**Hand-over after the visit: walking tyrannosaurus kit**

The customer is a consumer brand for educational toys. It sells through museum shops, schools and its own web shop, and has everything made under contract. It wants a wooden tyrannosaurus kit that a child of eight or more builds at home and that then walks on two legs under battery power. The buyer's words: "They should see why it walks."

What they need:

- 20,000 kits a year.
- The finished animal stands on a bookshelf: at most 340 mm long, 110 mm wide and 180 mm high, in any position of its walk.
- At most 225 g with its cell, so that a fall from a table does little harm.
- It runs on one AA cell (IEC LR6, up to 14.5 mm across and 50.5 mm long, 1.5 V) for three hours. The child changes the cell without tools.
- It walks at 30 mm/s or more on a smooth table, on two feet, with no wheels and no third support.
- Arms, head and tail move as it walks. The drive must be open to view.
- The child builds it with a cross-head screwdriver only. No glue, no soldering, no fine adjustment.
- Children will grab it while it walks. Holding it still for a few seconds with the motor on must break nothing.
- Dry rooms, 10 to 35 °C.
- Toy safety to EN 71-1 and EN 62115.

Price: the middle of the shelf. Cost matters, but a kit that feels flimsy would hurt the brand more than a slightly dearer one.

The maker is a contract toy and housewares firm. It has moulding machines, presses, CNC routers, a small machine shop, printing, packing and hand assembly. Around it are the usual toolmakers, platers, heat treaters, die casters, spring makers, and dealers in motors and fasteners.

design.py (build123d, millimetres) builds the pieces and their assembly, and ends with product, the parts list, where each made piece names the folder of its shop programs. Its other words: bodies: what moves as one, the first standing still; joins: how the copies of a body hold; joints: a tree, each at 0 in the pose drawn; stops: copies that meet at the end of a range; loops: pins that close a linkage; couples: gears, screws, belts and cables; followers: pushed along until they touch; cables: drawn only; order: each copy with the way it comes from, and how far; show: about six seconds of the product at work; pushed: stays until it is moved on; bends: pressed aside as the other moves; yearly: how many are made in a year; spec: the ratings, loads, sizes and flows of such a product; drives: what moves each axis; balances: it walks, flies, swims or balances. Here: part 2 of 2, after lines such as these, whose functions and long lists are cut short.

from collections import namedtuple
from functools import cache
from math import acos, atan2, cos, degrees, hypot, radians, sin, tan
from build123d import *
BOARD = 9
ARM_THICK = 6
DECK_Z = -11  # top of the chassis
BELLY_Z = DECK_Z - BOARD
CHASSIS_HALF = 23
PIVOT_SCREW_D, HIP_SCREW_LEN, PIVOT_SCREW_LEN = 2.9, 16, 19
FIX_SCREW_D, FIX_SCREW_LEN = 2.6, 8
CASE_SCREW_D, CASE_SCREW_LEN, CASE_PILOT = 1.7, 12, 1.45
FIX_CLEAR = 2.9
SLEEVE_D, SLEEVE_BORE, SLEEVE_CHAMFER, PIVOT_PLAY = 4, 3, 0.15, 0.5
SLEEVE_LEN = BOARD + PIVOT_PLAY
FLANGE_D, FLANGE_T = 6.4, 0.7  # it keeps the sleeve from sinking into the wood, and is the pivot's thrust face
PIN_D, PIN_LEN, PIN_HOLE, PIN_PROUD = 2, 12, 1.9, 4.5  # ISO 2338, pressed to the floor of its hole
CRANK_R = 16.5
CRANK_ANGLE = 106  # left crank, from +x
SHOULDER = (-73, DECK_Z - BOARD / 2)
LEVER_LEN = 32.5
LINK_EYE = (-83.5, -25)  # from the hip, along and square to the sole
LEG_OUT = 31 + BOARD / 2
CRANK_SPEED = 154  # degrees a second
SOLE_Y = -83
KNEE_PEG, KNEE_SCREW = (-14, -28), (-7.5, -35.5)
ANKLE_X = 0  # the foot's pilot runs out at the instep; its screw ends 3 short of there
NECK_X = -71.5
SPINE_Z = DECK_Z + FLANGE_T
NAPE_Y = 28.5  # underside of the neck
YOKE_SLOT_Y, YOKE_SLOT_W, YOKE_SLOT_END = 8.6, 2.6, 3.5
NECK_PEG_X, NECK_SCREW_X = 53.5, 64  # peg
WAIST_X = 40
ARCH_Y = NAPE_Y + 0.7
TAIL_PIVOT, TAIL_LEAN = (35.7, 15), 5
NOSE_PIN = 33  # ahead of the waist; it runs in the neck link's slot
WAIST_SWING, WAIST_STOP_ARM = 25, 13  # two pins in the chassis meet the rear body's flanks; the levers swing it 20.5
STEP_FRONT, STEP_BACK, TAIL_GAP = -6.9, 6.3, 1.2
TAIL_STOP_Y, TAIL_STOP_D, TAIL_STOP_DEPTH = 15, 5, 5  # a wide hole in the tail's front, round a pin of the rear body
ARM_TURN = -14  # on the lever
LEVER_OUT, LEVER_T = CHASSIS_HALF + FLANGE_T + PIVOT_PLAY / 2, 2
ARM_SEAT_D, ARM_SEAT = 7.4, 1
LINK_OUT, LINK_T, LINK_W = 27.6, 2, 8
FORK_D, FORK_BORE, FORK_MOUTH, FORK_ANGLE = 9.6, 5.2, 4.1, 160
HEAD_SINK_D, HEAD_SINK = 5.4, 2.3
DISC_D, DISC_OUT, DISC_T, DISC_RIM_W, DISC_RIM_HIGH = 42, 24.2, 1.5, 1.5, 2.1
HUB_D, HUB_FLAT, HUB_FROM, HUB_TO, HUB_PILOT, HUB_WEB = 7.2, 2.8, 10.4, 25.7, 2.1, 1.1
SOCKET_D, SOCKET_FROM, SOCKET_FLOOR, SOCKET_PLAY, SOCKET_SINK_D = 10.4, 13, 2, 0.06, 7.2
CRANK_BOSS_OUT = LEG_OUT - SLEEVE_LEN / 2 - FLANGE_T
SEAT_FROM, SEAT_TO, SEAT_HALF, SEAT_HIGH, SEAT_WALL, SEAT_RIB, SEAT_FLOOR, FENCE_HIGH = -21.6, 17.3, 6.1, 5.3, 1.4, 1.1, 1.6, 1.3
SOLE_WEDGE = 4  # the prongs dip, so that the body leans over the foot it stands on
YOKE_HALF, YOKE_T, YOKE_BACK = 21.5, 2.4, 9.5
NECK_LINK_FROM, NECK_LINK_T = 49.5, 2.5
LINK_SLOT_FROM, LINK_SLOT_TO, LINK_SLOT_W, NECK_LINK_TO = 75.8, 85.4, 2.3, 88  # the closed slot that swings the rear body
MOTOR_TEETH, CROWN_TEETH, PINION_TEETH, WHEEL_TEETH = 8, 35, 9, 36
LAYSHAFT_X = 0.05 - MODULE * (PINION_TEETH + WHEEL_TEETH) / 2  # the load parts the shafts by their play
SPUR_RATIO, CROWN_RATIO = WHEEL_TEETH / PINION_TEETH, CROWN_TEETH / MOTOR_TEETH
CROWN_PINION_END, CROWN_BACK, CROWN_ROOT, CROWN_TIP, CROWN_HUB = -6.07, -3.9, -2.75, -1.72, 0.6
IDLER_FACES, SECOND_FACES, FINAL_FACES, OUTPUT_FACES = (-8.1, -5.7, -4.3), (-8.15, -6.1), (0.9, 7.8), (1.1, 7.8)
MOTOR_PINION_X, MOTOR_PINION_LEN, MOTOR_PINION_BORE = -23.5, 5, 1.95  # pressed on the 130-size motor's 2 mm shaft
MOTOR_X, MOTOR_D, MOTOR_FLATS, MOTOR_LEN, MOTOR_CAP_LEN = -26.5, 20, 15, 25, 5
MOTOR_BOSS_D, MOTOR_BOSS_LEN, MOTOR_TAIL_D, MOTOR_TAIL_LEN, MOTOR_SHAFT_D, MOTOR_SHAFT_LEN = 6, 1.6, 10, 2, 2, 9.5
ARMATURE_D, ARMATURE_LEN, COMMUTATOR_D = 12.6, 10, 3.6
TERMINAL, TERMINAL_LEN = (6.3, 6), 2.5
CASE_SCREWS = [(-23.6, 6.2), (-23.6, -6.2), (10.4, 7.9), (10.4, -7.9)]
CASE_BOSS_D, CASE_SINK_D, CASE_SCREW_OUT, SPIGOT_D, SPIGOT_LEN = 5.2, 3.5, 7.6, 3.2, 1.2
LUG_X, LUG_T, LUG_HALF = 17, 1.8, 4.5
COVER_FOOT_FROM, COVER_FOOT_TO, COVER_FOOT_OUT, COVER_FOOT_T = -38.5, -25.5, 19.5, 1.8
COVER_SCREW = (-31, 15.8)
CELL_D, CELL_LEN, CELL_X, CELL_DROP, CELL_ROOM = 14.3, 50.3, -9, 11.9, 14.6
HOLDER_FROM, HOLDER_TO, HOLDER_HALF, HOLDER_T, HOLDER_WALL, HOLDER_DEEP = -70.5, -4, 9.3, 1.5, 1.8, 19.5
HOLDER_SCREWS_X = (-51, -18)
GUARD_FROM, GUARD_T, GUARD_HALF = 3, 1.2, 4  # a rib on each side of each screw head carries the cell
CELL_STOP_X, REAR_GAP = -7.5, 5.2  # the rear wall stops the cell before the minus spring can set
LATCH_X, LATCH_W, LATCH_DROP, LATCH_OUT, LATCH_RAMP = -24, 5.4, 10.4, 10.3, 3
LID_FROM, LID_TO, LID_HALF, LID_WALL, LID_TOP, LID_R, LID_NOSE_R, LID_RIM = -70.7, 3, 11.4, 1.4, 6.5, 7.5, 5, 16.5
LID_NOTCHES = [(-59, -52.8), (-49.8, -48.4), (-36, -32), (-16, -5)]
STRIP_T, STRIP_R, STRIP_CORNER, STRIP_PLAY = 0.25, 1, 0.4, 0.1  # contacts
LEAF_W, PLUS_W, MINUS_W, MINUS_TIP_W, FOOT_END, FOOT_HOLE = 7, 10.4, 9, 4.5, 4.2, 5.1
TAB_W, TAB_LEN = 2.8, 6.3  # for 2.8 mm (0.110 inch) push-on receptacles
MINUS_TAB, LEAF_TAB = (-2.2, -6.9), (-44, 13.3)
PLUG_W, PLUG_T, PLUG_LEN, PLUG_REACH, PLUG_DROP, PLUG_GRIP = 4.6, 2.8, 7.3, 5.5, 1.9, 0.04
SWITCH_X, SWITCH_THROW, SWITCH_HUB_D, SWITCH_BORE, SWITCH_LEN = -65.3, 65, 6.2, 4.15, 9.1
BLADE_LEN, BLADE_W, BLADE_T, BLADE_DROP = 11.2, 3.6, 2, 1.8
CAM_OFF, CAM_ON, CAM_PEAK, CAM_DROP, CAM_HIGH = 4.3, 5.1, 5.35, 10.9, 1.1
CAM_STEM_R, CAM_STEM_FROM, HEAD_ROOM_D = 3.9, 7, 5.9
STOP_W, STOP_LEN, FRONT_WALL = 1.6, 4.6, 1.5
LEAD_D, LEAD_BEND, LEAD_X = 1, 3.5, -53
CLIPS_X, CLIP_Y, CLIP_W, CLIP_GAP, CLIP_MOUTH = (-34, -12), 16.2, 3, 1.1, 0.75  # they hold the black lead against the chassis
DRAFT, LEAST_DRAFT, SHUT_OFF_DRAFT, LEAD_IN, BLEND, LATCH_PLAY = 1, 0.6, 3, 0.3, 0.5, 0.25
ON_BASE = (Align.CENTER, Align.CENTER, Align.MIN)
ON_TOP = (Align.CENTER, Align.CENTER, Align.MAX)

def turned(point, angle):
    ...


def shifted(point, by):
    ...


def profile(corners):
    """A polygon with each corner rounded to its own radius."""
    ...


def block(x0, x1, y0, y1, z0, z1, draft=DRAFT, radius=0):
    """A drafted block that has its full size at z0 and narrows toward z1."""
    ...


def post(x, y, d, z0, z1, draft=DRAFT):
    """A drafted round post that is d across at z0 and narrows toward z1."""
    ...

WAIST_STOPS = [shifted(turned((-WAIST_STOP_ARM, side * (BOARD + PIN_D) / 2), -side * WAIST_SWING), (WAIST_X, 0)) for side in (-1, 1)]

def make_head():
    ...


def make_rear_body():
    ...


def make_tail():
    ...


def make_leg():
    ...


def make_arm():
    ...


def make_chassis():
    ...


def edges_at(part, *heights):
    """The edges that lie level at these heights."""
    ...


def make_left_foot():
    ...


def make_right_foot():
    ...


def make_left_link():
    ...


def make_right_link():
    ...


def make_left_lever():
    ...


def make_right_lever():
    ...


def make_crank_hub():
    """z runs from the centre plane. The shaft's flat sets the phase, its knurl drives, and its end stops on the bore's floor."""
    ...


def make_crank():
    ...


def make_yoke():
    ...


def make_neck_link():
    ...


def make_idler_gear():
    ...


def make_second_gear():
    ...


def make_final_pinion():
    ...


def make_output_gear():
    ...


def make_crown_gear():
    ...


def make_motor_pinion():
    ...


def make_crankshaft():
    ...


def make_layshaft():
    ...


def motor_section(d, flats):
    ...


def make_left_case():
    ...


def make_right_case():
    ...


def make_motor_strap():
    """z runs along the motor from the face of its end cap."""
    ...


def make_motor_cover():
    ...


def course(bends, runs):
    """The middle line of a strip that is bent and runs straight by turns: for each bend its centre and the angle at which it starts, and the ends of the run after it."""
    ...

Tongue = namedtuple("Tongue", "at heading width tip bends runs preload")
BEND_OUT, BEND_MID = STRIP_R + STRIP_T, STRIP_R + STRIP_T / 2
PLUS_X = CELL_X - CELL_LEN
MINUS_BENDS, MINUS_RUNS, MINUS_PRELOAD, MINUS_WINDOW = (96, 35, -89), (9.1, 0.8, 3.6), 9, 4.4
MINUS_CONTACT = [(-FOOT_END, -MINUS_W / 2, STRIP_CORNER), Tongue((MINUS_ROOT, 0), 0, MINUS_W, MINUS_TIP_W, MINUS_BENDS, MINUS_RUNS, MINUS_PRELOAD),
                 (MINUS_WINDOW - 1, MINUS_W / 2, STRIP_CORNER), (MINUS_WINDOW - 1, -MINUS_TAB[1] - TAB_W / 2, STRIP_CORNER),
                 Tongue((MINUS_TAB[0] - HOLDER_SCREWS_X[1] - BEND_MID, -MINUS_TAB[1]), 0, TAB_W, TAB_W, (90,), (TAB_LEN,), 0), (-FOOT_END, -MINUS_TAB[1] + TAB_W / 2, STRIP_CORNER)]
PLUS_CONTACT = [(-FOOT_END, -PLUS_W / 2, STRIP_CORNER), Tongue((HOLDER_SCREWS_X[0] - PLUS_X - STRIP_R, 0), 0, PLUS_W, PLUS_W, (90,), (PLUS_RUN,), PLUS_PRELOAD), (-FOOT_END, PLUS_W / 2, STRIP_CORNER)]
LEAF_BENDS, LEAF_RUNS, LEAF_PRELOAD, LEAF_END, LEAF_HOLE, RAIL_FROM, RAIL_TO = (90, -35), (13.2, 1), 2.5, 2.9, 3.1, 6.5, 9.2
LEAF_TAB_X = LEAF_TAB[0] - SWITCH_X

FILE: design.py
SWITCH_LEAF = [(-LEAF_END, -RAIL_TO, STRIP_CORNER), (LEAF_TAB_X - TAB_W / 2, -RAIL_TO, STRIP_CORNER), Tongue((LEAF_TAB_X, BEND_MID - LEAF_TAB[1]), -90, TAB_W, TAB_W, (90,), (TAB_LEN,), 0),
               (LEAF_TAB_X + TAB_W / 2, -RAIL_FROM, STRIP_CORNER), (LEAF_END - 0.5, -RAIL_FROM, STRIP_CORNER), (LEAF_END - 0.5, -LEAF_W / 2, STRIP_CORNER),
               Tongue((CAM_OFF - STRIP_R, 0), 0, LEAF_W, LEAF_W, LEAF_BENDS, LEAF_RUNS, LEAF_PRELOAD), (-LEAF_END, LEAF_W / 2, STRIP_CORNER)]

CONTACT_PLACES = {"plus": Pos(HOLDER_SCREWS_X[0], 0) * Rot(0, 180, 0), "minus": Pos(HOLDER_SCREWS_X[1], 0) * Rot(180, 0, 0), "leaf": Pos(SWITCH_X, 0) * Rot(180, 0, 0)}


def on_tongue(tongue, along, across):
    return shifted(turned((along, across), tongue.heading), tongue.at)


def contact_foot(outline, hole):
    corners = []
    for item in outline:
        corners += [(*on_tongue(item, 0, side * item.width / 2), 0) for side in (-1, 1)] if isinstance(item, Tongue) else [item]
    with BuildSketch(mode=Mode.PRIVATE) as foot:
        add(profile(corners))
        Circle(hole / 2, mode=Mode.SUBTRACT)
    return foot.sketch


def bent(tongue):
    steps = course(tongue.bends, tongue.runs)
    with BuildPart(mode=Mode.PRIVATE) as strip:
        with BuildSketch(Plane.XZ):
            for bend, (centre, angle, start, end) in zip(tongue.bends, steps):
                arcs = [[shifted(centre, turned((r, 0), angle + bend * t)) for t in (0, 0.5, 1)] for r in (STRIP_R, BEND_OUT)]
                with BuildLine():
                    for arc in arcs:
                        ThreePointArc(*arc)
                    Line(arcs[0][0], arcs[1][0])
                    Line(arcs[0][2], arcs[1][2])
                make_face()
                with Locations(Location(start, degrees(atan2(end[1] - start[1], end[0] - start[0])))):
                    Rectangle(hypot(end[0] - start[0], end[1] - start[1]), STRIP_T, align=(Align.MIN, Align.CENTER))
        extrude(amount=tongue.width / 2, both=True)
        if tongue.tip < tongue.width:
            half = [(tongue.width / 2, -1), (tongue.width / 2, steps[0][2][1]), (tongue.tip / 2, steps[0][3][1]), (tongue.tip / 2, HOLDER_DEEP)]
            with BuildSketch(Plane.YZ):
                Polygon(*half, *[(-y, z) for y, z in reversed(half)], align=None)
            extrude(amount=HOLDER_DEEP, both=True, mode=Mode.INTERSECT)
        x, z = steps[-1][3]
        fillet([e for e in strip.edges() if any((e.center() - Vector(x, side * tongue.tip / 2, z)).length < 1e-4 for side in (-1, 1))], STRIP_CORNER)
    return Location(tongue.at, tongue.heading) * strip.part


def contact(outline, hole):
    with BuildPart() as piece:
        extrude(contact_foot(outline, hole), amount=STRIP_T)
        for item in outline:
            if isinstance(item, Tongue):
                add(bent(item))
    return piece.part


def make_minus_contact():
    return contact(MINUS_CONTACT, FOOT_HOLE)


def make_plus_contact():
    return contact(PLUS_CONTACT, FOOT_HOLE)


def make_switch_leaf():
    return contact(SWITCH_LEAF, LEAF_HOLE)


def latch_groove(side):
    """The groove above a latch, down which the mould reaches the latch's top."""
    lean = LATCH_DROP * tan(radians(SHUT_OFF_DRAFT))
    y0, y1 = sorted((side * (HOLDER_HALF - 0.15 - lean), side * (LATCH_OUT + 1 + lean)))
    return block(LATCH_X - LATCH_W / 2 - 0.2 - lean, LATCH_X + LATCH_W / 2 + 0.2 + lean, y0, y1, 0, -LATCH_DROP, SHUT_OFF_DRAFT)


def make_battery_holder():
    wall_in, root, rim = HOLDER_HALF - HOLDER_WALL, -HOLDER_T, -HOLDER_DEEP
    front, gap, back = PLUS_X - STRIP_T - FRONT_WALL, LEAF_W / 2 + 0.4, CELL_STOP_X + HOLDER_WALL
    stop = turned((-4, (BLADE_W + STOP_LEN) / 2), -SWITCH_THROW / 2)
    # The tongues hang through windows; the minus spring's foot flexes in its own
    windows = [(SWITCH_X + LEAF_END, PLUS_X, gap), (PLUS_X - STRIP_T, PLUS_X + 2, PLUS_W / 2 + 0.3), (HOLDER_SCREWS_X[1] + MINUS_WINDOW, HOLDER_TO - HOLDER_T, MINUS_W / 2 + 0.3)]
    with BuildPart() as holder:
        with BuildSketch():
            with Locations(((HOLDER_FROM + HOLDER_TO) / 2, 0)):
                Rectangle(HOLDER_TO - HOLDER_FROM, 2 * HOLDER_HALF)
            with Locations((LEAF_TAB[0], 0)):
                RectangleRounded(TAB_W + 4, LEAF_TAB[1] - PLUG_T / 2 - 0.2, 1, align=(Align.CENTER, Align.MIN))
            with Locations((NECK_X, 0)):
                Circle(3.3, mode=Mode.SUBTRACT)
            for x0, x1, half in windows:
                with Locations(((x0 + x1) / 2, 0)):
                    Rectangle(x1 - x0, 2 * half, mode=Mode.SUBTRACT)
        extrude(amount=root)
        # Recesses for the contacts' feet; a collar keeps each fixing screw off its contact
        for name, outline, hole in (("plus", PLUS_CONTACT, FOOT_HOLE), ("minus", MINUS_CONTACT, FOOT_HOLE), ("leaf", SWITCH_LEAF, LEAF_HOLE)):
            recess = offset(contact_foot(outline, hole), STRIP_PLAY, mode=Mode.PRIVATE)
            add(CONTACT_PLACES[name] * extrude(recess, amount=STRIP_T, dir=(0, 0, 1), mode=Mode.PRIVATE), mode=Mode.SUBTRACT)
        for x, d in (*[(x, FIX_CLEAR) for x in HOLDER_SCREWS_X], (SWITCH_X, LEAF_HOLE)):
            add(post(x, 0, d, 0, root, 0), mode=Mode.SUBTRACT)
        # End walls in two halves, with a gap for the switch leaf in front and for the minus spring behind; latch walls between them
        walls = [[(front, gap), (front + FRONT_WALL, gap), (front + FRONT_WALL, wall_in), (front + 9, wall_in), (front + 9, HOLDER_HALF), (front, HOLDER_HALF)],
                 [(CELL_STOP_X, REAR_GAP), (back, REAR_GAP), (back, wall_in), (back + 1, wall_in), (back + 1, HOLDER_HALF), (CELL_X, HOLDER_HALF), (CELL_X, wall_in), (CELL_STOP_X, wall_in)],
                 [(LATCH_X - 5, wall_in), (LATCH_X + 5, wall_in), (LATCH_X + 5, HOLDER_HALF), (LATCH_X - 5, HOLDER_HALF)]]
        for side in (-1, 1):
            for wall in walls:
                with BuildSketch(Plane.XY.offset(root)):
                    Polygon(*[(x, side * y) for x, y in wall][::side], align=None)
                extrude(amount=rim - root, taper=LEAST_DRAFT)
            add(latch_groove(side), mode=Mode.SUBTRACT)
            with BuildSketch(Plane.YZ.offset(LATCH_X)):
                Polygon(*[(side * y, -z) for y, z in ((HOLDER_HALF - 0.5, LATCH_DROP), (HOLDER_HALF - 0.5, LATCH_DROP + LATCH_RAMP + 1), (LATCH_OUT, LATCH_DROP + 0.5), (LATCH_OUT, LATCH_DROP))][::side], align=None)
            extrude(amount=LATCH_W / 2, both=True)
            # The switch's stops stand edgewise to its blade
            with BuildSketch(Plane.XY.offset(root)), Locations((SWITCH_X + stop[0], side * stop[1])):
                SlotOverall(STOP_LEN, STOP_W, rotation=side * (90 - SWITCH_THROW / 2))
            extrude(amount=0.4 - LID_TOP - root)
        for x in HOLDER_SCREWS_X:
            for x0 in (x + GUARD_FROM, x - GUARD_FROM - GUARD_T):
                add(block(x0, x0 + GUARD_T, -GUARD_HALF, GUARD_HALF, root, CELL_ROOM / 2 - CELL_DROP))
        # The black lead is pushed past the nib of each clip
        inner, outer, under = CLIP_Y - 0.7, CLIP_Y + 0.7, -CLIP_GAP - 1.2
        for x in CLIPS_X:
            with BuildSketch(Plane.YZ.offset(x)):
                Polygon((HOLDER_HALF, 0), (HOLDER_HALF, root), (inner - 2, root), (inner - 1.2, under), (outer + 1.4, under), (outer + 1.4, -CLIP_GAP), (outer + 0.6, -CLIP_MOUTH),
                        (outer, -CLIP_MOUTH), (outer, -CLIP_GAP), (inner, -CLIP_GAP), (inner, 0), align=None)
            extrude(amount=CLIP_W / 2, both=True)
    return holder.part


LID_BOTTOM = -HOLDER_DEEP - LID_WALL


def boat(inset):
    """The cell cover's hull, inset from its outside."""
    with BuildPart(mode=Mode.PRIVATE) as hull:
        add(block(LID_FROM + inset, LID_TO - inset, inset - LID_HALF, LID_HALF - inset, -LID_TOP, LID_BOTTOM + inset, draft=SHUT_OFF_DRAFT))
        fillet(hull.faces().sort_by(Axis.Z)[0].edges().filter_by(Axis.Y), LID_R - inset)
        add(block(LID_FROM + inset, LID_TO + 2 * LID_NOSE_R, inset - LID_HALF, LID_HALF - inset, -LID_TOP, LID_BOTTOM, SHUT_OFF_DRAFT, LID_NOSE_R - inset), mode=Mode.INTERSECT)
    return hull.part


def lid_arch(side):
    """The arch in a latch tab. It runs down through the floor's edge, so that the cavity forms it."""
    top, half = LATCH_PLAY - LATCH_DROP, LATCH_W / 2 + 0.2
    foot = half + (top - LID_BOTTOM) * tan(radians(SHUT_OFF_DRAFT))
    arch = profile([(LATCH_X - foot, LID_BOTTOM, 0), (LATCH_X + foot, LID_BOTTOM, 0), (LATCH_X + half, top, 0.5), (LATCH_X - half, top, 0.5)])
    return extrude(Plane.XZ.offset(-side * LID_HALF) * arch, amount=LID_WALL + 1, dir=(0, -side, 0), mode=Mode.PRIVATE)


def make_battery_cover():
    with BuildPart() as lid:
        add(boat(0))
        add(boat(LID_WALL), mode=Mode.SUBTRACT)
        # Notches leave the tabs standing, with rounded shoulders
        for x0, x1 in LID_NOTCHES:
            r0, r1 = [0.8 if -54 < x < -49 else 2.8 for x in (x0, x1)]
            notch = [(x0 - r0 - 0.5, -LID_TOP, 0), (x0 - 0.3, -LID_TOP, r0), (x0, -LID_RIM, 0.4), (x1, -LID_RIM, 0.4), (x1 + 0.3, -LID_TOP, r1), (x1 + r1 + 0.5, -LID_TOP, 0),
                     (x1 + r1 + 0.5, 0, 0), (x0 - r0 - 0.5, 0, 0)]
            extrude(Plane.XZ * profile(notch), amount=LID_HALF, both=True, mode=Mode.SUBTRACT)
        for side in (-1, 1):
            add(lid_arch(side), mode=Mode.SUBTRACT)
        for x in HOLDER_SCREWS_X:
            add(block(x - GUARD_T / 2, x + GUARD_T / 2, -GUARD_HALF, GUARD_HALF, -HOLDER_DEEP, -CELL_DROP - CELL_ROOM / 2))
    return lid.part


def make_switch_lever():
    """z = 0 is the hub's end at the holder. The blade points along -x. The cam hangs beside the screw's head; it has a flat for off and one for on, with a low hump between that keeps either."""
    half = SWITCH_THROW / 2
    corner = (CAM_ON - CAM_OFF * cos(radians(SWITCH_THROW))) / sin(radians(SWITCH_THROW))
    cam = [(0, 0), turned((3.2, -2.6), -half), turned((CAM_ON, -1.2), -half), turned((CAM_OFF, -corner), half), turned((CAM_OFF, 2), half), turned((2.8, 2.8), half)]
    with BuildPart() as lever:
        with BuildSketch(Plane.XY.offset(-CAM_STEM_FROM)):
            Polygon(*cam, align=None)
            Circle(CAM_STEM_R, mode=Mode.INTERSECT)
        extrude(amount=CAM_STEM_FROM - CAM_DROP)
        with BuildSketch(Plane.XY.offset(-CAM_DROP)):
            Polygon(*cam, align=None)
            Circle(CAM_PEAK, mode=Mode.INTERSECT)
        extrude(amount=-CAM_HIGH)
        add(post(0, 0, HEAD_ROOM_D, -SWITCH_LEN, -CAM_DROP - CAM_HIGH, 0), mode=Mode.SUBTRACT)
        add(post(0, 0, SWITCH_HUB_D, -BLADE_DROP - BLADE_T, 0, LEAST_DRAFT))
        add(post(0, 0, SWITCH_HUB_D, -BLADE_DROP - BLADE_T, -SWITCH_LEN, 0))
        with BuildSketch(Plane.XY.offset(-BLADE_DROP)), Locations((BLADE_W / 4 - BLADE_LEN / 2, 0)):
            SlotOverall(BLADE_LEN + BLADE_W / 2, BLADE_W)
        extrude(amount=-BLADE_T)
        add(post(0, 0, SWITCH_BORE, 0, -SWITCH_LEN, 0), mode=Mode.SUBTRACT)
    return lever.part


def make_sleeve():
    """z = 0 is the end on which the screw's head bears."""
    with BuildPart() as sleeve:
        Cylinder(SLEEVE_D / 2, SLEEVE_LEN, align=ON_TOP)
        chamfer(max(edges_at(sleeve, 0), key=lambda e: e.radius), SLEEVE_CHAMFER)
        with Locations((0, 0, -SLEEVE_LEN)):
            Cylinder(FLANGE_D / 2, FLANGE_T, align=ON_TOP)
        Cylinder(SLEEVE_BORE / 2, SLEEVE_LEN + FLANGE_T, align=ON_TOP, mode=Mode.SUBTRACT)
    return sleeve.part


# ---- Bought parts
def make_motor():
    """The can; the shaft runs along +z from the front face."""
    with BuildPart() as can:
        extrude(motor_section(MOTOR_D, MOTOR_FLATS), amount=MOTOR_CAP_LEN - MOTOR_LEN)
        fillet(can.faces().sort_by(Axis.Z)[-1].edges(), 0.8)
        Cylinder(MOTOR_BOSS_D / 2, MOTOR_BOSS_LEN, align=ON_BASE)
        add(post(0, 0, ARMATURE_D + 0.8, -1, MOTOR_CAP_LEN - MOTOR_LEN, 0), mode=Mode.SUBTRACT)
        Cylinder(MOTOR_SHAFT_D / 2 + 0.02, 2 * MOTOR_LEN, mode=Mode.SUBTRACT)
    return can.part


def make_motor_cap():
    with BuildPart() as cap:
        extrude(motor_section(MOTOR_D, MOTOR_FLATS).moved(Pos(0, 0, -MOTOR_LEN)), amount=MOTOR_CAP_LEN)
        fillet(cap.faces().sort_by(Axis.Z)[0].edges(), 0.5)
        add(post(0, 0, MOTOR_TAIL_D, -MOTOR_LEN, -MOTOR_LEN - MOTOR_TAIL_LEN, 0))
        with Locations(*[(side * TERMINAL[1], TERMINAL[0], -MOTOR_LEN) for side in (-1, 1)]):
            Box(1.5, 0.4, TERMINAL_LEN, align=ON_TOP)
        Cylinder(MOTOR_SHAFT_D / 2 + 0.02, 3 * MOTOR_LEN, mode=Mode.SUBTRACT)
    return cap.part


def make_motor_rotor():
    with BuildPart() as rotor:
        add(post(0, 0, MOTOR_SHAFT_D, -MOTOR_LEN - MOTOR_TAIL_LEN - 0.8, MOTOR_SHAFT_LEN, 0))
        chamfer(rotor.edges().filter_by(GeomType.CIRCLE), 0.2)
        add(post(0, 0, ARMATURE_D, -4, -4 - ARMATURE_LEN, 0))
        add(post(0, 0, COMMUTATOR_D, -1.1, MOTOR_CAP_LEN - MOTOR_LEN + 0.1, 0))
    return rotor.part


def make_cell():
    with BuildPart() as cell:
        Cylinder(CELL_D / 2, CELL_LEN - 1.2, align=ON_BASE)
        fillet(cell.edges().filter_by(GeomType.CIRCLE), 0.5)
        Cylinder(2.55, CELL_LEN, align=ON_BASE)
    return cell.part


def screw(d, length):
    """A cross-recessed pan-head tapping screw."""
    head_d, head_high = 1.9 * d, 0.83 * d
    with BuildPart() as fastener:
        with BuildSketch(Plane.XZ):
            add(profile([(0, -length, 0), (0.1 * d, -length, 0), (d / 2, 0.8 * d - length, 0), (d / 2, 0, 0), (head_d / 2, 0, 0), (head_d / 2, head_high, 0.5 * d), (0, head_high, 0)]))
        revolve(axis=Axis.Z)
        for angle in (0, 90):
            with BuildSketch(Plane.XZ.rotated((0, 0, angle))):
                Polygon((-0.15 * d, 0.3 * d), (0.15 * d, 0.3 * d), (0.5 * d, head_high), (-0.5 * d, head_high), align=None)
            extrude(amount=0.11 * d, both=True, mode=Mode.SUBTRACT)
    return fastener.part


def make_pivot_screw():
    return screw(PIVOT_SCREW_D, PIVOT_SCREW_LEN)


def make_hip_screw():
    return screw(PIVOT_SCREW_D, HIP_SCREW_LEN)


def make_fixing_screw():
    return screw(FIX_SCREW_D, FIX_SCREW_LEN)


def make_case_screw():
    return screw(CASE_SCREW_D, CASE_SCREW_LEN)


def make_dowel_pin():
    with BuildPart() as pin:
        Cylinder(PIN_D / 2, PIN_LEN, align=ON_BASE)
        chamfer(pin.edges().filter_by(GeomType.CIRCLE), 0.2)
    return pin.part


def make_lead_plug():
    """A flag receptacle in its boot; the tab enters along z between sprung jaws, and the lead leaves along x."""
    with BuildPart() as plug:
        with BuildSketch():
            RectangleRounded(PLUG_W, PLUG_T, 0.9)
        extrude(amount=PLUG_LEN)
        fillet(edges_at(plug, PLUG_LEN), 0.5)
        with BuildSketch(Plane.YZ), Locations((0, PLUG_LEN - PLUG_T / 2)):
            Circle(PLUG_T / 2 - 0.2)
        extrude(amount=PLUG_REACH)
        Box(TAB_W, STRIP_T - PLUG_GRIP, BEND_OUT + TAB_LEN - PLUG_DROP, align=ON_BASE, mode=Mode.SUBTRACT)
    return plug.part


# ---- The pose
def linkage(crank_angle):
    """Closes one side's four-bar: the hip, the leg's pitch, the link's eye and the lever's swing."""
    hip = turned((CRANK_R, 0), crank_angle)
    dx, dz = SHOULDER[0] - hip[0], SHOULDER[1] - hip[1]
    span, coupler = hypot(dx, dz), hypot(*LINK_EYE)
    pitch = degrees(atan2(-dz, -dx) + acos((coupler**2 + span**2 - LEVER_LEN**2) / (2 * coupler * span)) - atan2(-LINK_EYE[1], -LINK_EYE[0]))
    eye = shifted(turned(LINK_EYE, pitch), hip)
    return hip, pitch, eye, degrees(atan2(eye[0] - SHOULDER[0], SHOULDER[1] - eye[1]))


def meshed(angle, toward, own_teeth, mate_teeth):
    """The angle of a gear that meshes with one at this angle, which sees it in the direction toward."""
    return toward + 180 + 180 / mate_teeth + (toward - angle) * own_teeth / mate_teeth


LEFT, RIGHT = -1, 1
SIDE_VIEW = Rot(90, 0, 0)  # a piece's x and y become the body's x and z; its z points to the left
FLIP = Rot(180, 0, 0)
POSES = {LEFT: linkage(CRANK_ANGLE), RIGHT: linkage(CRANK_ANGLE + 180)}


def foot_in_body(side):
    hip, pitch = POSES[side][:2]
    return Pos(hip[0], side * LEG_OUT, hip[1]) * Rot(0, -pitch, 0) * Pos(0, 0, SOLE_Y) * Rot(side * SOLE_WEDGE, 0, 0) * Pos(0, 0, -SEAT_HIGH)


BODY = Pos(0, LEG_OUT, 0) * foot_in_body(RIGHT).inverse()


def flat(point, side=LEFT, out=0, angle=0):
    """The place of a piece that is drawn in side view."""
    return BODY * Pos(point[0], side * out, point[1]) * SIDE_VIEW * Rot(0, 0, angle)


def facing(point, side, out, angle=0):
    """The place of a round piece whose z points outward on that side."""
    return flat(point, side, out, angle) * (Rot(0, 180, 0) if side == RIGHT else Rot(0, 0, 0))


def on_leg(side, out):
    return flat(POSES[side][0], side, out, POSES[side][1])


def on_lever(side, out):
    return flat(SHOULDER, side, out, POSES[side][3])


def knee(side):
    return shifted(turned(KNEE_SCREW, POSES[side][1]), POSES[side][0])


SECOND_ANGLE = meshed(CRANK_ANGLE, 180, WHEEL_TEETH, PINION_TEETH)
IDLER_ANGLE = meshed(SECOND_ANGLE, 0, WHEEL_TEETH, PINION_TEETH)
CROWN_ANGLE = meshed(IDLER_ANGLE, 180, WHEEL_TEETH, PINION_TEETH)
MOTOR_ANGLE = 90 + 180 / MOTOR_TEETH + (180 - CROWN_ANGLE) * CROWN_RATIO

# The tail swings until the side of its hole meets the pin, and the neck until the rear body lies on a stop and its pin on the side of the link's slot
TAIL_MOUTH = (-STEP_FRONT - TAIL_GAP, TAIL_STOP_D / 2)
TAIL_SWING = degrees(acos(PIN_D / 2 / hypot(*TAIL_MOUTH)) - atan2(*TAIL_MOUTH))
SWUNG_PIN = shifted(turned((-NOSE_PIN, 0), -WAIST_SWING), (WAIST_X - NECK_X, 0))
NECK_SWING = degrees(atan2(SWUNG_PIN[1], SWUNG_PIN[0]) + (LINK_SLOT_W - PIN_D) / 2 / hypot(*SWUNG_PIN))

NECK = BODY * Pos(NECK_X, 0, SPINE_Z)
WAIST = BODY * Pos(WAIST_X, 0, SPINE_Z)
TAIL = WAIST * Pos(TAIL_PIVOT[0], 0, TAIL_PIVOT[1]) * Rot(0, TAIL_LEAN, 0) * Pos(0, 0, FLANGE_T)
MOTOR = BODY * Plane((MOTOR_X, 0, 0), x_dir=(0, 0, -1), z_dir=(1, 0, 0)).location
DECK = BODY * Pos(0, 0, DECK_Z)
BELLY = BODY * Pos(0, 0, BELLY_Z)
SWITCH = BELLY * Pos(SWITCH_X, 0, -HOLDER_T - FLANGE_T)
FEET = {side: BODY * foot_in_body(side) for side in (LEFT, RIGHT)}

# Where the black screws' heads bear: left and right hip; left and right shoulder, neck, waist, tail, switch
HIP_HEADS = [facing(POSES[side][0], side, CRANK_BOSS_OUT + FLANGE_T + SLEEVE_LEN) for side in (LEFT, RIGHT)]
FLANGES = [*[facing(SHOULDER, side, CHASSIS_HALF) for side in (LEFT, RIGHT)], *[place * FLIP for place in (NECK, WAIST, TAIL, BELLY * Pos(SWITCH_X, 0, -HOLDER_T))]]
PIVOT_HEADS = [place * Pos(0, 0, FLANGE_T + SLEEVE_LEN) for place in FLANGES]
# Bright screws: motor cover twice, case lug, battery holder twice, neck link; left and right knee, foot and crank
FIXINGS = [*[DECK * Pos(COVER_SCREW[0], side * COVER_SCREW[1], COVER_FOOT_T) for side in (LEFT, RIGHT)], DECK * Pos(LUG_X, 0, LUG_T),
           *[BELLY * Pos(x, 0, -HOLDER_T) * FLIP for x in HOLDER_SCREWS_X], NECK * Pos(NECK_SCREW_X, 0, NAPE_Y - NECK_LINK_T) * FLIP,
           *[facing(knee(side), side, LINK_OUT + HEAD_SINK) * FLIP for side in (LEFT, RIGHT)],
           *[on_leg(side, LEG_OUT) * Pos(ANKLE_X, SOLE_Y - SEAT_FLOOR) * Rot(90, 0, 0) for side in (LEFT, RIGHT)],
           *[facing((0, 0), side, HUB_TO + SOCKET_FLOOR) for side in (LEFT, RIGHT)]]
# The pins' free ends: the waist's left and right stop, the rear body's nose, the tail's stop
PIN_ENDS = [*[DECK * Pos(x, y, PIN_PROUD) * FLIP for x, y in WAIST_STOPS], WAIST * Pos(-NOSE_PIN, 0, ARCH_Y - PIN_PROUD), TAIL * Pos(STEP_FRONT + PIN_PROUD, 0, TAIL_STOP_Y) * Rot(0, -90, 0)]
# The plugs of the black and the red lead
PLUGS = [BELLY * Pos(*tab, -PLUG_DROP) * Rot(0, 0, angle) * FLIP for tab, angle in ((MINUS_TAB, 90), (LEAF_TAB, 180))]

if __name__ == "__main__":
    leg, arm, crank, hub, sleeve = make_leg(), make_arm(), make_crank(), make_crank_hub(), make_sleeve()
    hip_screw, pivot_screw, fixing_screw, case_screw, pin, plug = make_hip_screw(), make_pivot_screw(), make_fixing_screw(), make_case_screw(), make_dowel_pin(), make_lead_plug()
    assembly = Compound(children=[
        DECK * Pos(0, 0, -BOARD / 2) * make_chassis(),  # Chassis-1
        NECK * SIDE_VIEW * make_head(),  # Head-1
        WAIST * SIDE_VIEW * make_rear_body(),  # Rear body-1
        TAIL * SIDE_VIEW * make_tail(),  # Tail-1
        *[on_leg(side, LEG_OUT) * leg for side in (LEFT, RIGHT)],  # Leg
        *[on_lever(side, LEVER_OUT + LEVER_T + ARM_SEAT + ARM_THICK / 2) * Rot(0, 0, ARM_TURN) * arm for side in (LEFT, RIGHT)],  # Arm
        FEET[LEFT] * make_left_foot(),  # Left foot-1
        FEET[RIGHT] * make_right_foot(),  # Right foot-1
        on_leg(LEFT, LINK_OUT) * make_left_link(),  # Left link-1
        on_leg(RIGHT, LINK_OUT) * make_right_link(),  # Right link-1
        on_lever(LEFT, LEVER_OUT) * make_left_lever(),  # Left lever-1
        on_lever(RIGHT, LEVER_OUT) * make_right_lever(),  # Right lever-1
        *[facing((0, 0), side, DISC_OUT, CRANK_ANGLE) * crank for side in (LEFT, RIGHT)],  # Crank
        *[facing((0, 0), side, 0, CRANK_ANGLE) * hub for side in (LEFT, RIGHT)],  # Crank hub
        NECK * Pos(0, 0, YOKE_SLOT_Y + (YOKE_SLOT_W - YOKE_T) / 2) * make_yoke(),  # Neck yoke-1
        NECK * Pos(0, 0, NAPE_Y) * make_neck_link(),  # Neck link-1
        flat((0, 0)) * make_left_case(),  # Left gear case-1
        flat((0, 0)) * make_right_case(),  # Right gear case-1
        flat((0, 0), angle=CRANK_ANGLE) * make_crankshaft(),  # Crankshaft-1
        flat((0, 0), angle=CRANK_ANGLE) * make_output_gear(),  # Output gear-1
        flat((LAYSHAFT_X, 0), angle=SECOND_ANGLE) * make_second_gear(),  # Second gear-1
        flat((0, 0), angle=IDLER_ANGLE) * make_idler_gear(),  # Idler gear-1
        flat((LAYSHAFT_X, 0), angle=CROWN_ANGLE) * make_crown_gear(),  # Crown gear-1
        flat((LAYSHAFT_X, 0), angle=SECOND_ANGLE) * make_layshaft(),  # Layshaft-1
        flat((LAYSHAFT_X, 0), angle=SECOND_ANGLE) * make_final_pinion(),  # Final pinion-1
        MOTOR * Pos(0, 0, MOTOR_PINION_X - MOTOR_X) * Rot(0, 0, MOTOR_ANGLE) * make_motor_pinion(),  # Motor pinion-1
        MOTOR * make_motor(),  # Motor-1
        MOTOR * make_motor_cap(),  # Motor cap-1
        MOTOR * make_motor_rotor(),  # Motor rotor-1
        MOTOR * Pos(0, 0, -MOTOR_LEN) * make_motor_strap(),  # Motor strap-1
        DECK * make_motor_cover(),  # Motor cover-1
        BELLY * make_battery_holder(),  # Battery holder-1
        BELLY * make_battery_cover(),  # Battery cover-1
        BELLY * Pos(CELL_X, 0, -CELL_DROP) * Rot(0, -90, 0) * make_cell(),  # Cell-1
        BELLY * CONTACT_PLACES["plus"] * make_plus_contact(),  # Plus contact-1
        BELLY * CONTACT_PLACES["minus"] * make_minus_contact(),  # Minus contact-1
        BELLY * CONTACT_PLACES["leaf"] * make_switch_leaf(),  # Switch leaf-1
        *[place * plug for place in PLUGS],  # Lead plug
        SWITCH * Pos(0, 0, (SWITCH_LEN - SLEEVE_LEN) / 2) * Rot(0, 0, -SWITCH_THROW / 2) * make_switch_lever(),  # Switch lever-1
        *[place * sleeve for place in HIP_HEADS + PIVOT_HEADS],  # Sleeve
        *[place * pin for place in PIN_ENDS],  # Dowel pin
        *[place * hip_screw for place in HIP_HEADS],  # Hip screw
        *[place * pivot_screw for place in PIVOT_HEADS],  # Pivot screw
        *[place * fixing_screw for place in FIXINGS],  # Fixing screw
        *[facing(point, LEFT, CASE_SCREW_OUT) * case_screw for point in CASE_SCREWS],  # Case screw
    ])


def spot(place, x=0, y=0, z=0):
    return list((place * Pos(x, y, z)).position)


def way(place, x=0, y=0, z=0):
    return list((place * Pos(x, y, z)).position - place.position)


def made(folder, material, finish, **more):
    return {"folder": folder, "material": material, "finish": finish, **more}


def put(*copies, by=None, travel=30):
    return {"put": list(copies), **({"from": by, "travel": travel} if by else {})}


def hinge(name, on, moves, at, axis, **more):
    return {"name": name, "type": "hinge", "on": on, "moves": moves, "at": at, "axis": axis, **more}


def lead(finish, *corners):
    """A lead through these corners of the body frame, each bent to LEAD_BEND."""
    corners = [Vector(c) for c in corners]
    through = []
    for k, (a, b) in enumerate(zip(corners, corners[1:])):
        run = (b - a).normalized()
        through += [["frame", spot(BODY, *p), way(BODY, *run)] for p in (a + run * LEAD_BEND * (k > 0), b - run * LEAD_BEND * (k < len(corners) - 2))]
    return {"d": LEAD_D, "finish": finish, "through": through}


UP, DOWN, FORE, AFT, PORT, STARBOARD = [way(BODY, *v) for v in ((0, 0, 1), (0, 0, -1), (-1, 0, 0), (1, 0, 0), (0, -1, 0), (0, 1, 0))]
POPLAR = ("spruce", "maple")
CLEAR = ("PC", "clear")
CLEAR_NYLON = ("PA6", "clear")  # transparent nylon, weighed as PA6
SPRING_STEEL = "stainless spring steel 301"
MOTOR_NAME = "brushed DC motor 130 size, 1.5 V 1 W, 0.6 mNm at 7000 rpm, with suppression capacitor"
PLUG_Z, CLIP_Z, TAG_Y = BELLY_Z - PLUG_DROP - PLUG_LEN + PLUG_T / 2, BELLY_Z - CLIP_GAP / 2, TERMINAL[0] + 0.2

def leg_steps(name, k, side):
    outward, inward = (PORT, STARBOARD)[::-side]
    below = way(on_leg(side, 0), 0, -1, 0)
    hip, pitch, eye, lever = POSES[side]
    swing = {"at": spot(flat(eye)), "axis": PORT, "angle": FORK_ANGLE + pitch - 90 - lever}
    return [
        {"group": f"{name} leg", "steps": [
            put(f"Leg-{k}"), put(f"{name.title()} link-1", by=inward), put(f"Fixing screw-{6 + k}", by=inward), put(f"{name.title()} foot-1", by=below), put(f"Fixing screw-{8 + k}", by=below),
            {**put(f"{name.title()} lever-1", by=way(on_leg(side, 0), *turned((1, 0), FORK_ANGLE)), travel=15), "turn": swing},
            put(f"Sleeve-{k}", f"Sleeve-{2 + k}", by=inward), put(f"Arm-{k}", by=outward)]},
        put(f"@{name} leg", by=outward, travel=70), put(f"Hip screw-{k}", f"Pivot screw-{k}", by=outward)]


product = {
    "name": "Walking wooden tyrannosaurus kit",
    "yearly": 20000,
    "pieces": {
        "Chassis": made("chassis", *POPLAR), "Head": made("head", *POPLAR), "Rear body": made("rear_body", *POPLAR), "Tail": made("tail", *POPLAR),
        "Leg": made("leg", *POPLAR), "Arm": made("arm", *POPLAR),
        "Left foot": made("left_foot", *CLEAR), "Right foot": made("right_foot", *CLEAR), "Left link": made("left_link", *CLEAR), "Right link": made("right_link", *CLEAR),
        "Left lever": made("left_lever", *CLEAR), "Right lever": made("right_lever", *CLEAR), "Crank": made("crank", *CLEAR), "Crank hub": made("crank_hub", "PA6", "#d9453a plastic"),
        "Neck yoke": made("yoke", *CLEAR), "Neck link": made("neck_link", *CLEAR), "Motor strap": made("motor_strap", *CLEAR), "Motor cover": made("motor_cover", *CLEAR),
        "Battery holder": made("battery_holder", *CLEAR), "Battery cover": made("battery_cover", *CLEAR),
        "Left gear case": made("left_case", *CLEAR_NYLON), "Right gear case": made("right_case", *CLEAR_NYLON),
        "Motor pinion": made("motor_pinion", "PA6", "white plastic"), "Crown gear": made("crown_gear", "acetal (POM)", "white plastic"),
        "Idler gear": made("idler_gear", "PA6", "white plastic"), "Second gear": made("second_gear", "acetal (POM)", "white plastic"),
        "Output gear": made("output_gear", "PA6", "#d9453a plastic"), "Final pinion": made("final_pinion", "acetal (POM)", "white plastic"),
        "Crankshaft": made("crankshaft", "bolt steel 23MnB4", "nickel"), "Layshaft": made("layshaft", "cold-heading steel C10C", "nickel"),
        "Switch lever": made("switch_lever", "acetal (POM)", "black plastic"),
        "Plus contact": made("plus_contact", SPRING_STEEL, "nickel", flexible=True), "Minus contact": made("minus_contact", SPRING_STEEL, "nickel", flexible=True),
        "Switch leaf": made("switch_leaf", SPRING_STEEL, "nickel", flexible=True),
        "Sleeve": made("sleeve", "cold-heading steel C10C", "blackened steel"),
        "Motor": {"bought": MOTOR_NAME, "material": "steel DC01", "finish": "zinc steel", "grams": 10},
        "Motor cap": {"bought": MOTOR_NAME, "material": "PA6", "finish": "#7c7f76 plastic", "grams": 1.5},
        "Motor rotor": {"bought": MOTOR_NAME, "material": "steel C45", "finish": "steel", "grams": 5.5},
        "Cell": {"bought": "CELL AA", "finish": "gold", "grams": 23},
        "Lead plug": {"bought": "insulated flag receptacle, push-on, for a 2.8 x 0.25 tab, 3 A", "material": "brass C260", "finish": "black plastic", "grams": 0.25},
        "Dowel pin": {"bought": f"ISO2338 {PIN_D}x{PIN_LEN}"},
        "Hip screw": {"bought": f"TAPPING {PIVOT_SCREW_D}x{HIP_SCREW_LEN}", "finish": "blackened steel"},
        "Pivot screw": {"bought": f"TAPPING {PIVOT_SCREW_D}x{PIVOT_SCREW_LEN}", "finish": "blackened steel"},
        "Fixing screw": {"bought": f"TAPPING {FIX_SCREW_D}x{FIX_SCREW_LEN}"},
        "Case screw": {"bought": f"TAPPING {CASE_SCREW_D}x{CASE_SCREW_LEN}"},
    },
    "bodies": {
        "frame": ["Chassis-1"],
        "crank": ["Crankshaft-1", "Output gear-1", "Crank hub-1", "Crank hub-2", "Crank-1", "Crank-2", "Fixing screw-11", "Fixing screw-12", "Sleeve-1", "Sleeve-2", "Hip screw-1", "Hip screw-2"],
        "second gear": ["Layshaft-1", "Second gear-1", "Final pinion-1"], "idler gear": ["Idler gear-1"], "crown gear": ["Crown gear-1"], "rotor": ["Motor rotor-1", "Motor pinion-1"],
        "left leg": ["Leg-1", "Left link-1", "Left foot-1", "Fixing screw-7", "Fixing screw-9"],
        "right leg": ["Leg-2", "Right link-1", "Right foot-1", "Fixing screw-8", "Fixing screw-10"],
        "left arm": ["Left lever-1", "Arm-1"], "right arm": ["Right lever-1", "Arm-2"],
        "head": ["Head-1", "Neck yoke-1", "Neck link-1", "Fixing screw-6", "Sleeve-5", "Pivot screw-3"],
        "rear body": ["Rear body-1", "Dowel pin-3", "Dowel pin-4", "Sleeve-6", "Pivot screw-4"],
        "tail": ["Tail-1", "Sleeve-7", "Pivot screw-5"],
        "switch": ["Switch lever-1"],
    },
    "joins": [["Motor pinion-1", "Motor rotor-1", "press"], ["Output gear-1", "Crankshaft-1", "press"], ["Crank hub-1", "Crankshaft-1", "press"], ["Crank hub-2", "Crankshaft-1", "press"],
              ["Second gear-1", "Layshaft-1", "press"], ["Final pinion-1", "Layshaft-1", "press"],
              ["Neck yoke-1", "Head-1", "snap"], ["Motor strap-1", "Left gear case-1", "snap"], ["Motor strap-1", "Right gear case-1", "snap"],
              ["Dowel pin-1", "Chassis-1", "press"], ["Dowel pin-2", "Chassis-1", "press"], ["Dowel pin-3", "Rear body-1", "press"], ["Dowel pin-4", "Rear body-1", "press"],
              ["Battery cover-1", "Battery holder-1", "snap"], ["Lead plug-1", "Minus contact-1", "clamp"], ["Lead plug-2", "Switch leaf-1", "clamp"]],
    "joints": [
        hinge("crank", "frame", "crank", spot(BODY), PORT),
        hinge("second gear", "frame", "second gear", spot(BODY, LAYSHAFT_X), PORT),
        hinge("idler gear", "frame", "idler gear", spot(BODY, 0, -IDLER_FACES[1]), PORT),
        hinge("crown gear", "frame", "crown gear", spot(BODY, LAYSHAFT_X, -CROWN_ROOT), PORT),
        hinge("motor", "frame", "rotor", spot(MOTOR), AFT),
        hinge("left hip", "crank", "left leg", spot(on_leg(LEFT, LEG_OUT)), PORT),
        hinge("right hip", "crank", "right leg", spot(on_leg(RIGHT, LEG_OUT)), PORT),
        hinge("left shoulder", "frame", "left arm", spot(on_lever(LEFT, LINK_OUT)), PORT),
        hinge("right shoulder", "frame", "right arm", spot(on_lever(RIGHT, LINK_OUT)), PORT),
        # The pin in the link's closed slot ties neck and waist together both ways, so the waist's stops end the neck's swing too, 1.6 degrees past the levers' stroke
        hinge("neck", "frame", "head", spot(NECK, z=-5), UP, range=[-NECK_SWING, NECK_SWING]),
        hinge("waist", "frame", "rear body", spot(WAIST, z=-5), UP, range=[-WAIST_SWING, WAIST_SWING]),
        hinge("tail", "rear body", "tail", spot(TAIL, z=-5), way(TAIL, z=1), range=[-TAIL_SWING, TAIL_SWING], holds_by="load"),
        hinge("switch", "frame", "switch", spot(SWITCH, z=-5), UP, range=[0, SWITCH_THROW], holds_by=["Switch leaf-1", "Switch lever-1"]),
    ],
    "loops": [{"between": ["left leg", "left arm"], "at": spot(flat(POSES[LEFT][2], LEFT, LINK_OUT + LINK_T / 2)), "axis": PORT},
              {"between": ["right leg", "right arm"], "at": spot(flat(POSES[RIGHT][2], RIGHT, LINK_OUT + LINK_T / 2)), "axis": PORT}],
    "couples": [{"follows": "second gear", "drive": "crank", "ratio": -SPUR_RATIO, "between": ["Final pinion-1", "Output gear-1"]},
                {"follows": "idler gear", "drive": "second gear", "ratio": -SPUR_RATIO, "between": ["Idler gear-1", "Second gear-1"]},
                {"follows": "crown gear", "drive": "idler gear", "ratio": -SPUR_RATIO, "between": ["Crown gear-1", "Idler gear-1"]},
                {"follows": "motor", "drive": "crown gear", "ratio": -CROWN_RATIO, "between": ["Motor pinion-1", "Crown gear-1"]}],
    "followers": [{"joint": "neck", "between": ["Neck yoke-1", "Left lever-1", "Right lever-1"], "pushed": True}, {"joint": "waist", "between": ["Dowel pin-3", "Neck link-1"], "pushed": True}],
    "stops": [{"joint": "waist", "at": WAIST_SWING, "between": ["Rear body-1", "Dowel pin-1"]}, {"joint": "waist", "at": -WAIST_SWING, "between": ["Rear body-1", "Dowel pin-2"]},
              {"joint": "tail", "at": -TAIL_SWING, "between": ["Tail-1", "Dowel pin-4"]}, {"joint": "tail", "at": TAIL_SWING, "between": ["Tail-1", "Dowel pin-4"]},
              {"joint": "switch", "at": 0, "between": ["Switch lever-1", "Battery holder-1"]}, {"joint": "switch", "at": SWITCH_THROW, "between": ["Switch lever-1", "Battery holder-1"]}],
    "bends": [["Switch leaf-1", "Switch lever-1"]],  # the leaf in turn presses the plus contact and the cell back by 0.5
    # Through 280:1 at an estimated 60%, the motor's rated 0.6 mNm gives 0.1 N m, and its stall on one cell (1.5 A) 0.28 N m. Lifting the body takes 0.03 N m.
    # Walking, it runs at 7200 rpm: 25.7 turns a minute of 94 mm each, 40 mm a second
    "drives": [{"joint": "crank", "by": ["Motor-1", "Motor rotor-1"], "rated": 0.1, "peak": 0.28, "speed": CRANK_SPEED}],
    "balances": True,
    # One rail: the AA cell, 1.5 V, 0.4 A running and 1.5 A stalled; no board, no sensor. Cell plus, plus contact, switch leaf, red lead (28 AWG), motor, black lead, minus contact, cell minus.
    # Both leads are soldered to the motor and end in push-on plugs; the red one is too short to reach the minus tab. Off, the leaf's tip stands 0.45 from the plus contact,
    # which stops the only drive; on, the cam moves the tip 1.0, and plus contact and cell give way against the minus contact's spring.
    "cables": [lead("red plastic", (LEAF_TAB[0] - PLUG_REACH + 0.2, LEAF_TAB[1], PLUG_Z), (LEAD_X, LEAF_TAB[1], PLUG_Z), (LEAD_X, LEAF_TAB[1], -TERMINAL[1]), (LEAD_X, TAG_Y, -TERMINAL[1])),
               lead("black plastic", (MINUS_TAB[0], MINUS_TAB[1] + PLUG_REACH - 0.2, PLUG_Z), (MINUS_TAB[0], 2.5, PLUG_Z), (MINUS_TAB[0], 8.5, CLIP_Z), (MINUS_TAB[0], CLIP_Y, CLIP_Z),
                    (LEAD_X, CLIP_Y, CLIP_Z), (LEAD_X, CLIP_Y, TERMINAL[1]), (LEAD_X, TAG_Y, TERMINAL[1]))],
    "order": [
        put("Chassis-1"), put("Dowel pin-1", "Dowel pin-2", by=UP),
        {"group": "motor", "steps": [put("Motor-1", "Motor cap-1", "Motor rotor-1"), put("Motor pinion-1", by=AFT)]},
        # Each shaft gets all its gears on the bench; rolled into mesh, the gears hold each other on, and the train goes into the case as one
        {"group": "layshaft", "steps": [put("Layshaft-1"), put("Second gear-1", by=STARBOARD), put("Crown gear-1", by=PORT), put("Final pinion-1", by=PORT)]},
        {"group": "crankshaft", "steps": [put("Crankshaft-1"), put("Output gear-1", by=PORT), put("Idler gear-1", by=STARBOARD)]},
        {"group": "train", "steps": [put("@layshaft"), put("@crankshaft", by=AFT, travel=15)]},
        {"group": "gearbox", "steps": [
            put("Right gear case-1"), put("@train", by=PORT, travel=40), put("@motor", by=PORT), put("Left gear case-1", by=PORT), put(*[f"Case screw-{k}" for k in (1, 2, 3, 4)], by=PORT),
            put("Motor strap-1", by=FORE), put("Crank hub-1", by=PORT), put("Crank hub-2", by=STARBOARD)]},
        put("@gearbox", by=UP), put("Motor cover-1", by=UP), put("Fixing screw-1", "Fixing screw-2", "Fixing screw-3", by=UP),
        put("Crank-1", by=PORT), put("Fixing screw-11", by=PORT), put("Crank-2", by=STARBOARD), put("Fixing screw-12", by=STARBOARD),
        {"group": "head", "steps": [put("Head-1"), put("Neck yoke-1", by=AFT), put("Neck link-1", by=DOWN), put("Fixing screw-6", by=DOWN)]},
        # The sleeves hang in their holes by their flanges
        put("Sleeve-5", "Sleeve-6", by=UP), put("@head", by=UP, travel=50), put("Pivot screw-3", by=DOWN),
        {"group": "rear", "steps": [put("Rear body-1"), put("Dowel pin-3", by=DOWN), put("Sleeve-7", by=way(TAIL, z=1)), put("Dowel pin-4", by=way(TAIL, x=1)), put("Tail-1", by=way(TAIL, x=1)),
                                    put("Pivot screw-5", by=way(TAIL, z=-1))]},
        put("@rear", by=UP, travel=50), put("Pivot screw-4", by=DOWN),
        # The contacts lie in their recesses, and the chassis shuts them in
        {"group": "battery box", "steps": [put("Battery holder-1"), put("Plus contact-1", "Minus contact-1", "Switch leaf-1", by=UP)]},
        put("@battery box", by=DOWN), put("Fixing screw-4", "Fixing screw-5", by=DOWN),
        {"group": "switch", "steps": [put("Sleeve-8"), put("Switch lever-1", by=DOWN)]}, put("@switch", by=DOWN), put("Pivot screw-6", by=DOWN),
        # The plugs come on the motor's leads, through the chassis's slot
        put("Lead plug-1", "Lead plug-2", by=DOWN, travel=15),
        *leg_steps("left", 1, LEFT), *leg_steps("right", 2, RIGHT),
        put("Cell-1", by=DOWN, travel=20), put("Battery cover-1", by=DOWN, travel=16),
    ],
    "show": [{"move": {"switch": SWITCH_THROW}, "seconds": 0.4},
             *[{"move": {"crank": 180 * step, "tail": (-1) ** (step + 1) * (TAIL_SWING - 1)}, "seconds": 180 / CRANK_SPEED, "steady": True} for step in range(1, 7)],
             {"move": {"switch": 0}, "seconds": 0.4}],
    "spec": {"grams": 192, "volts": 1.5, "watts": 0.6, "run_hours": 3},
}
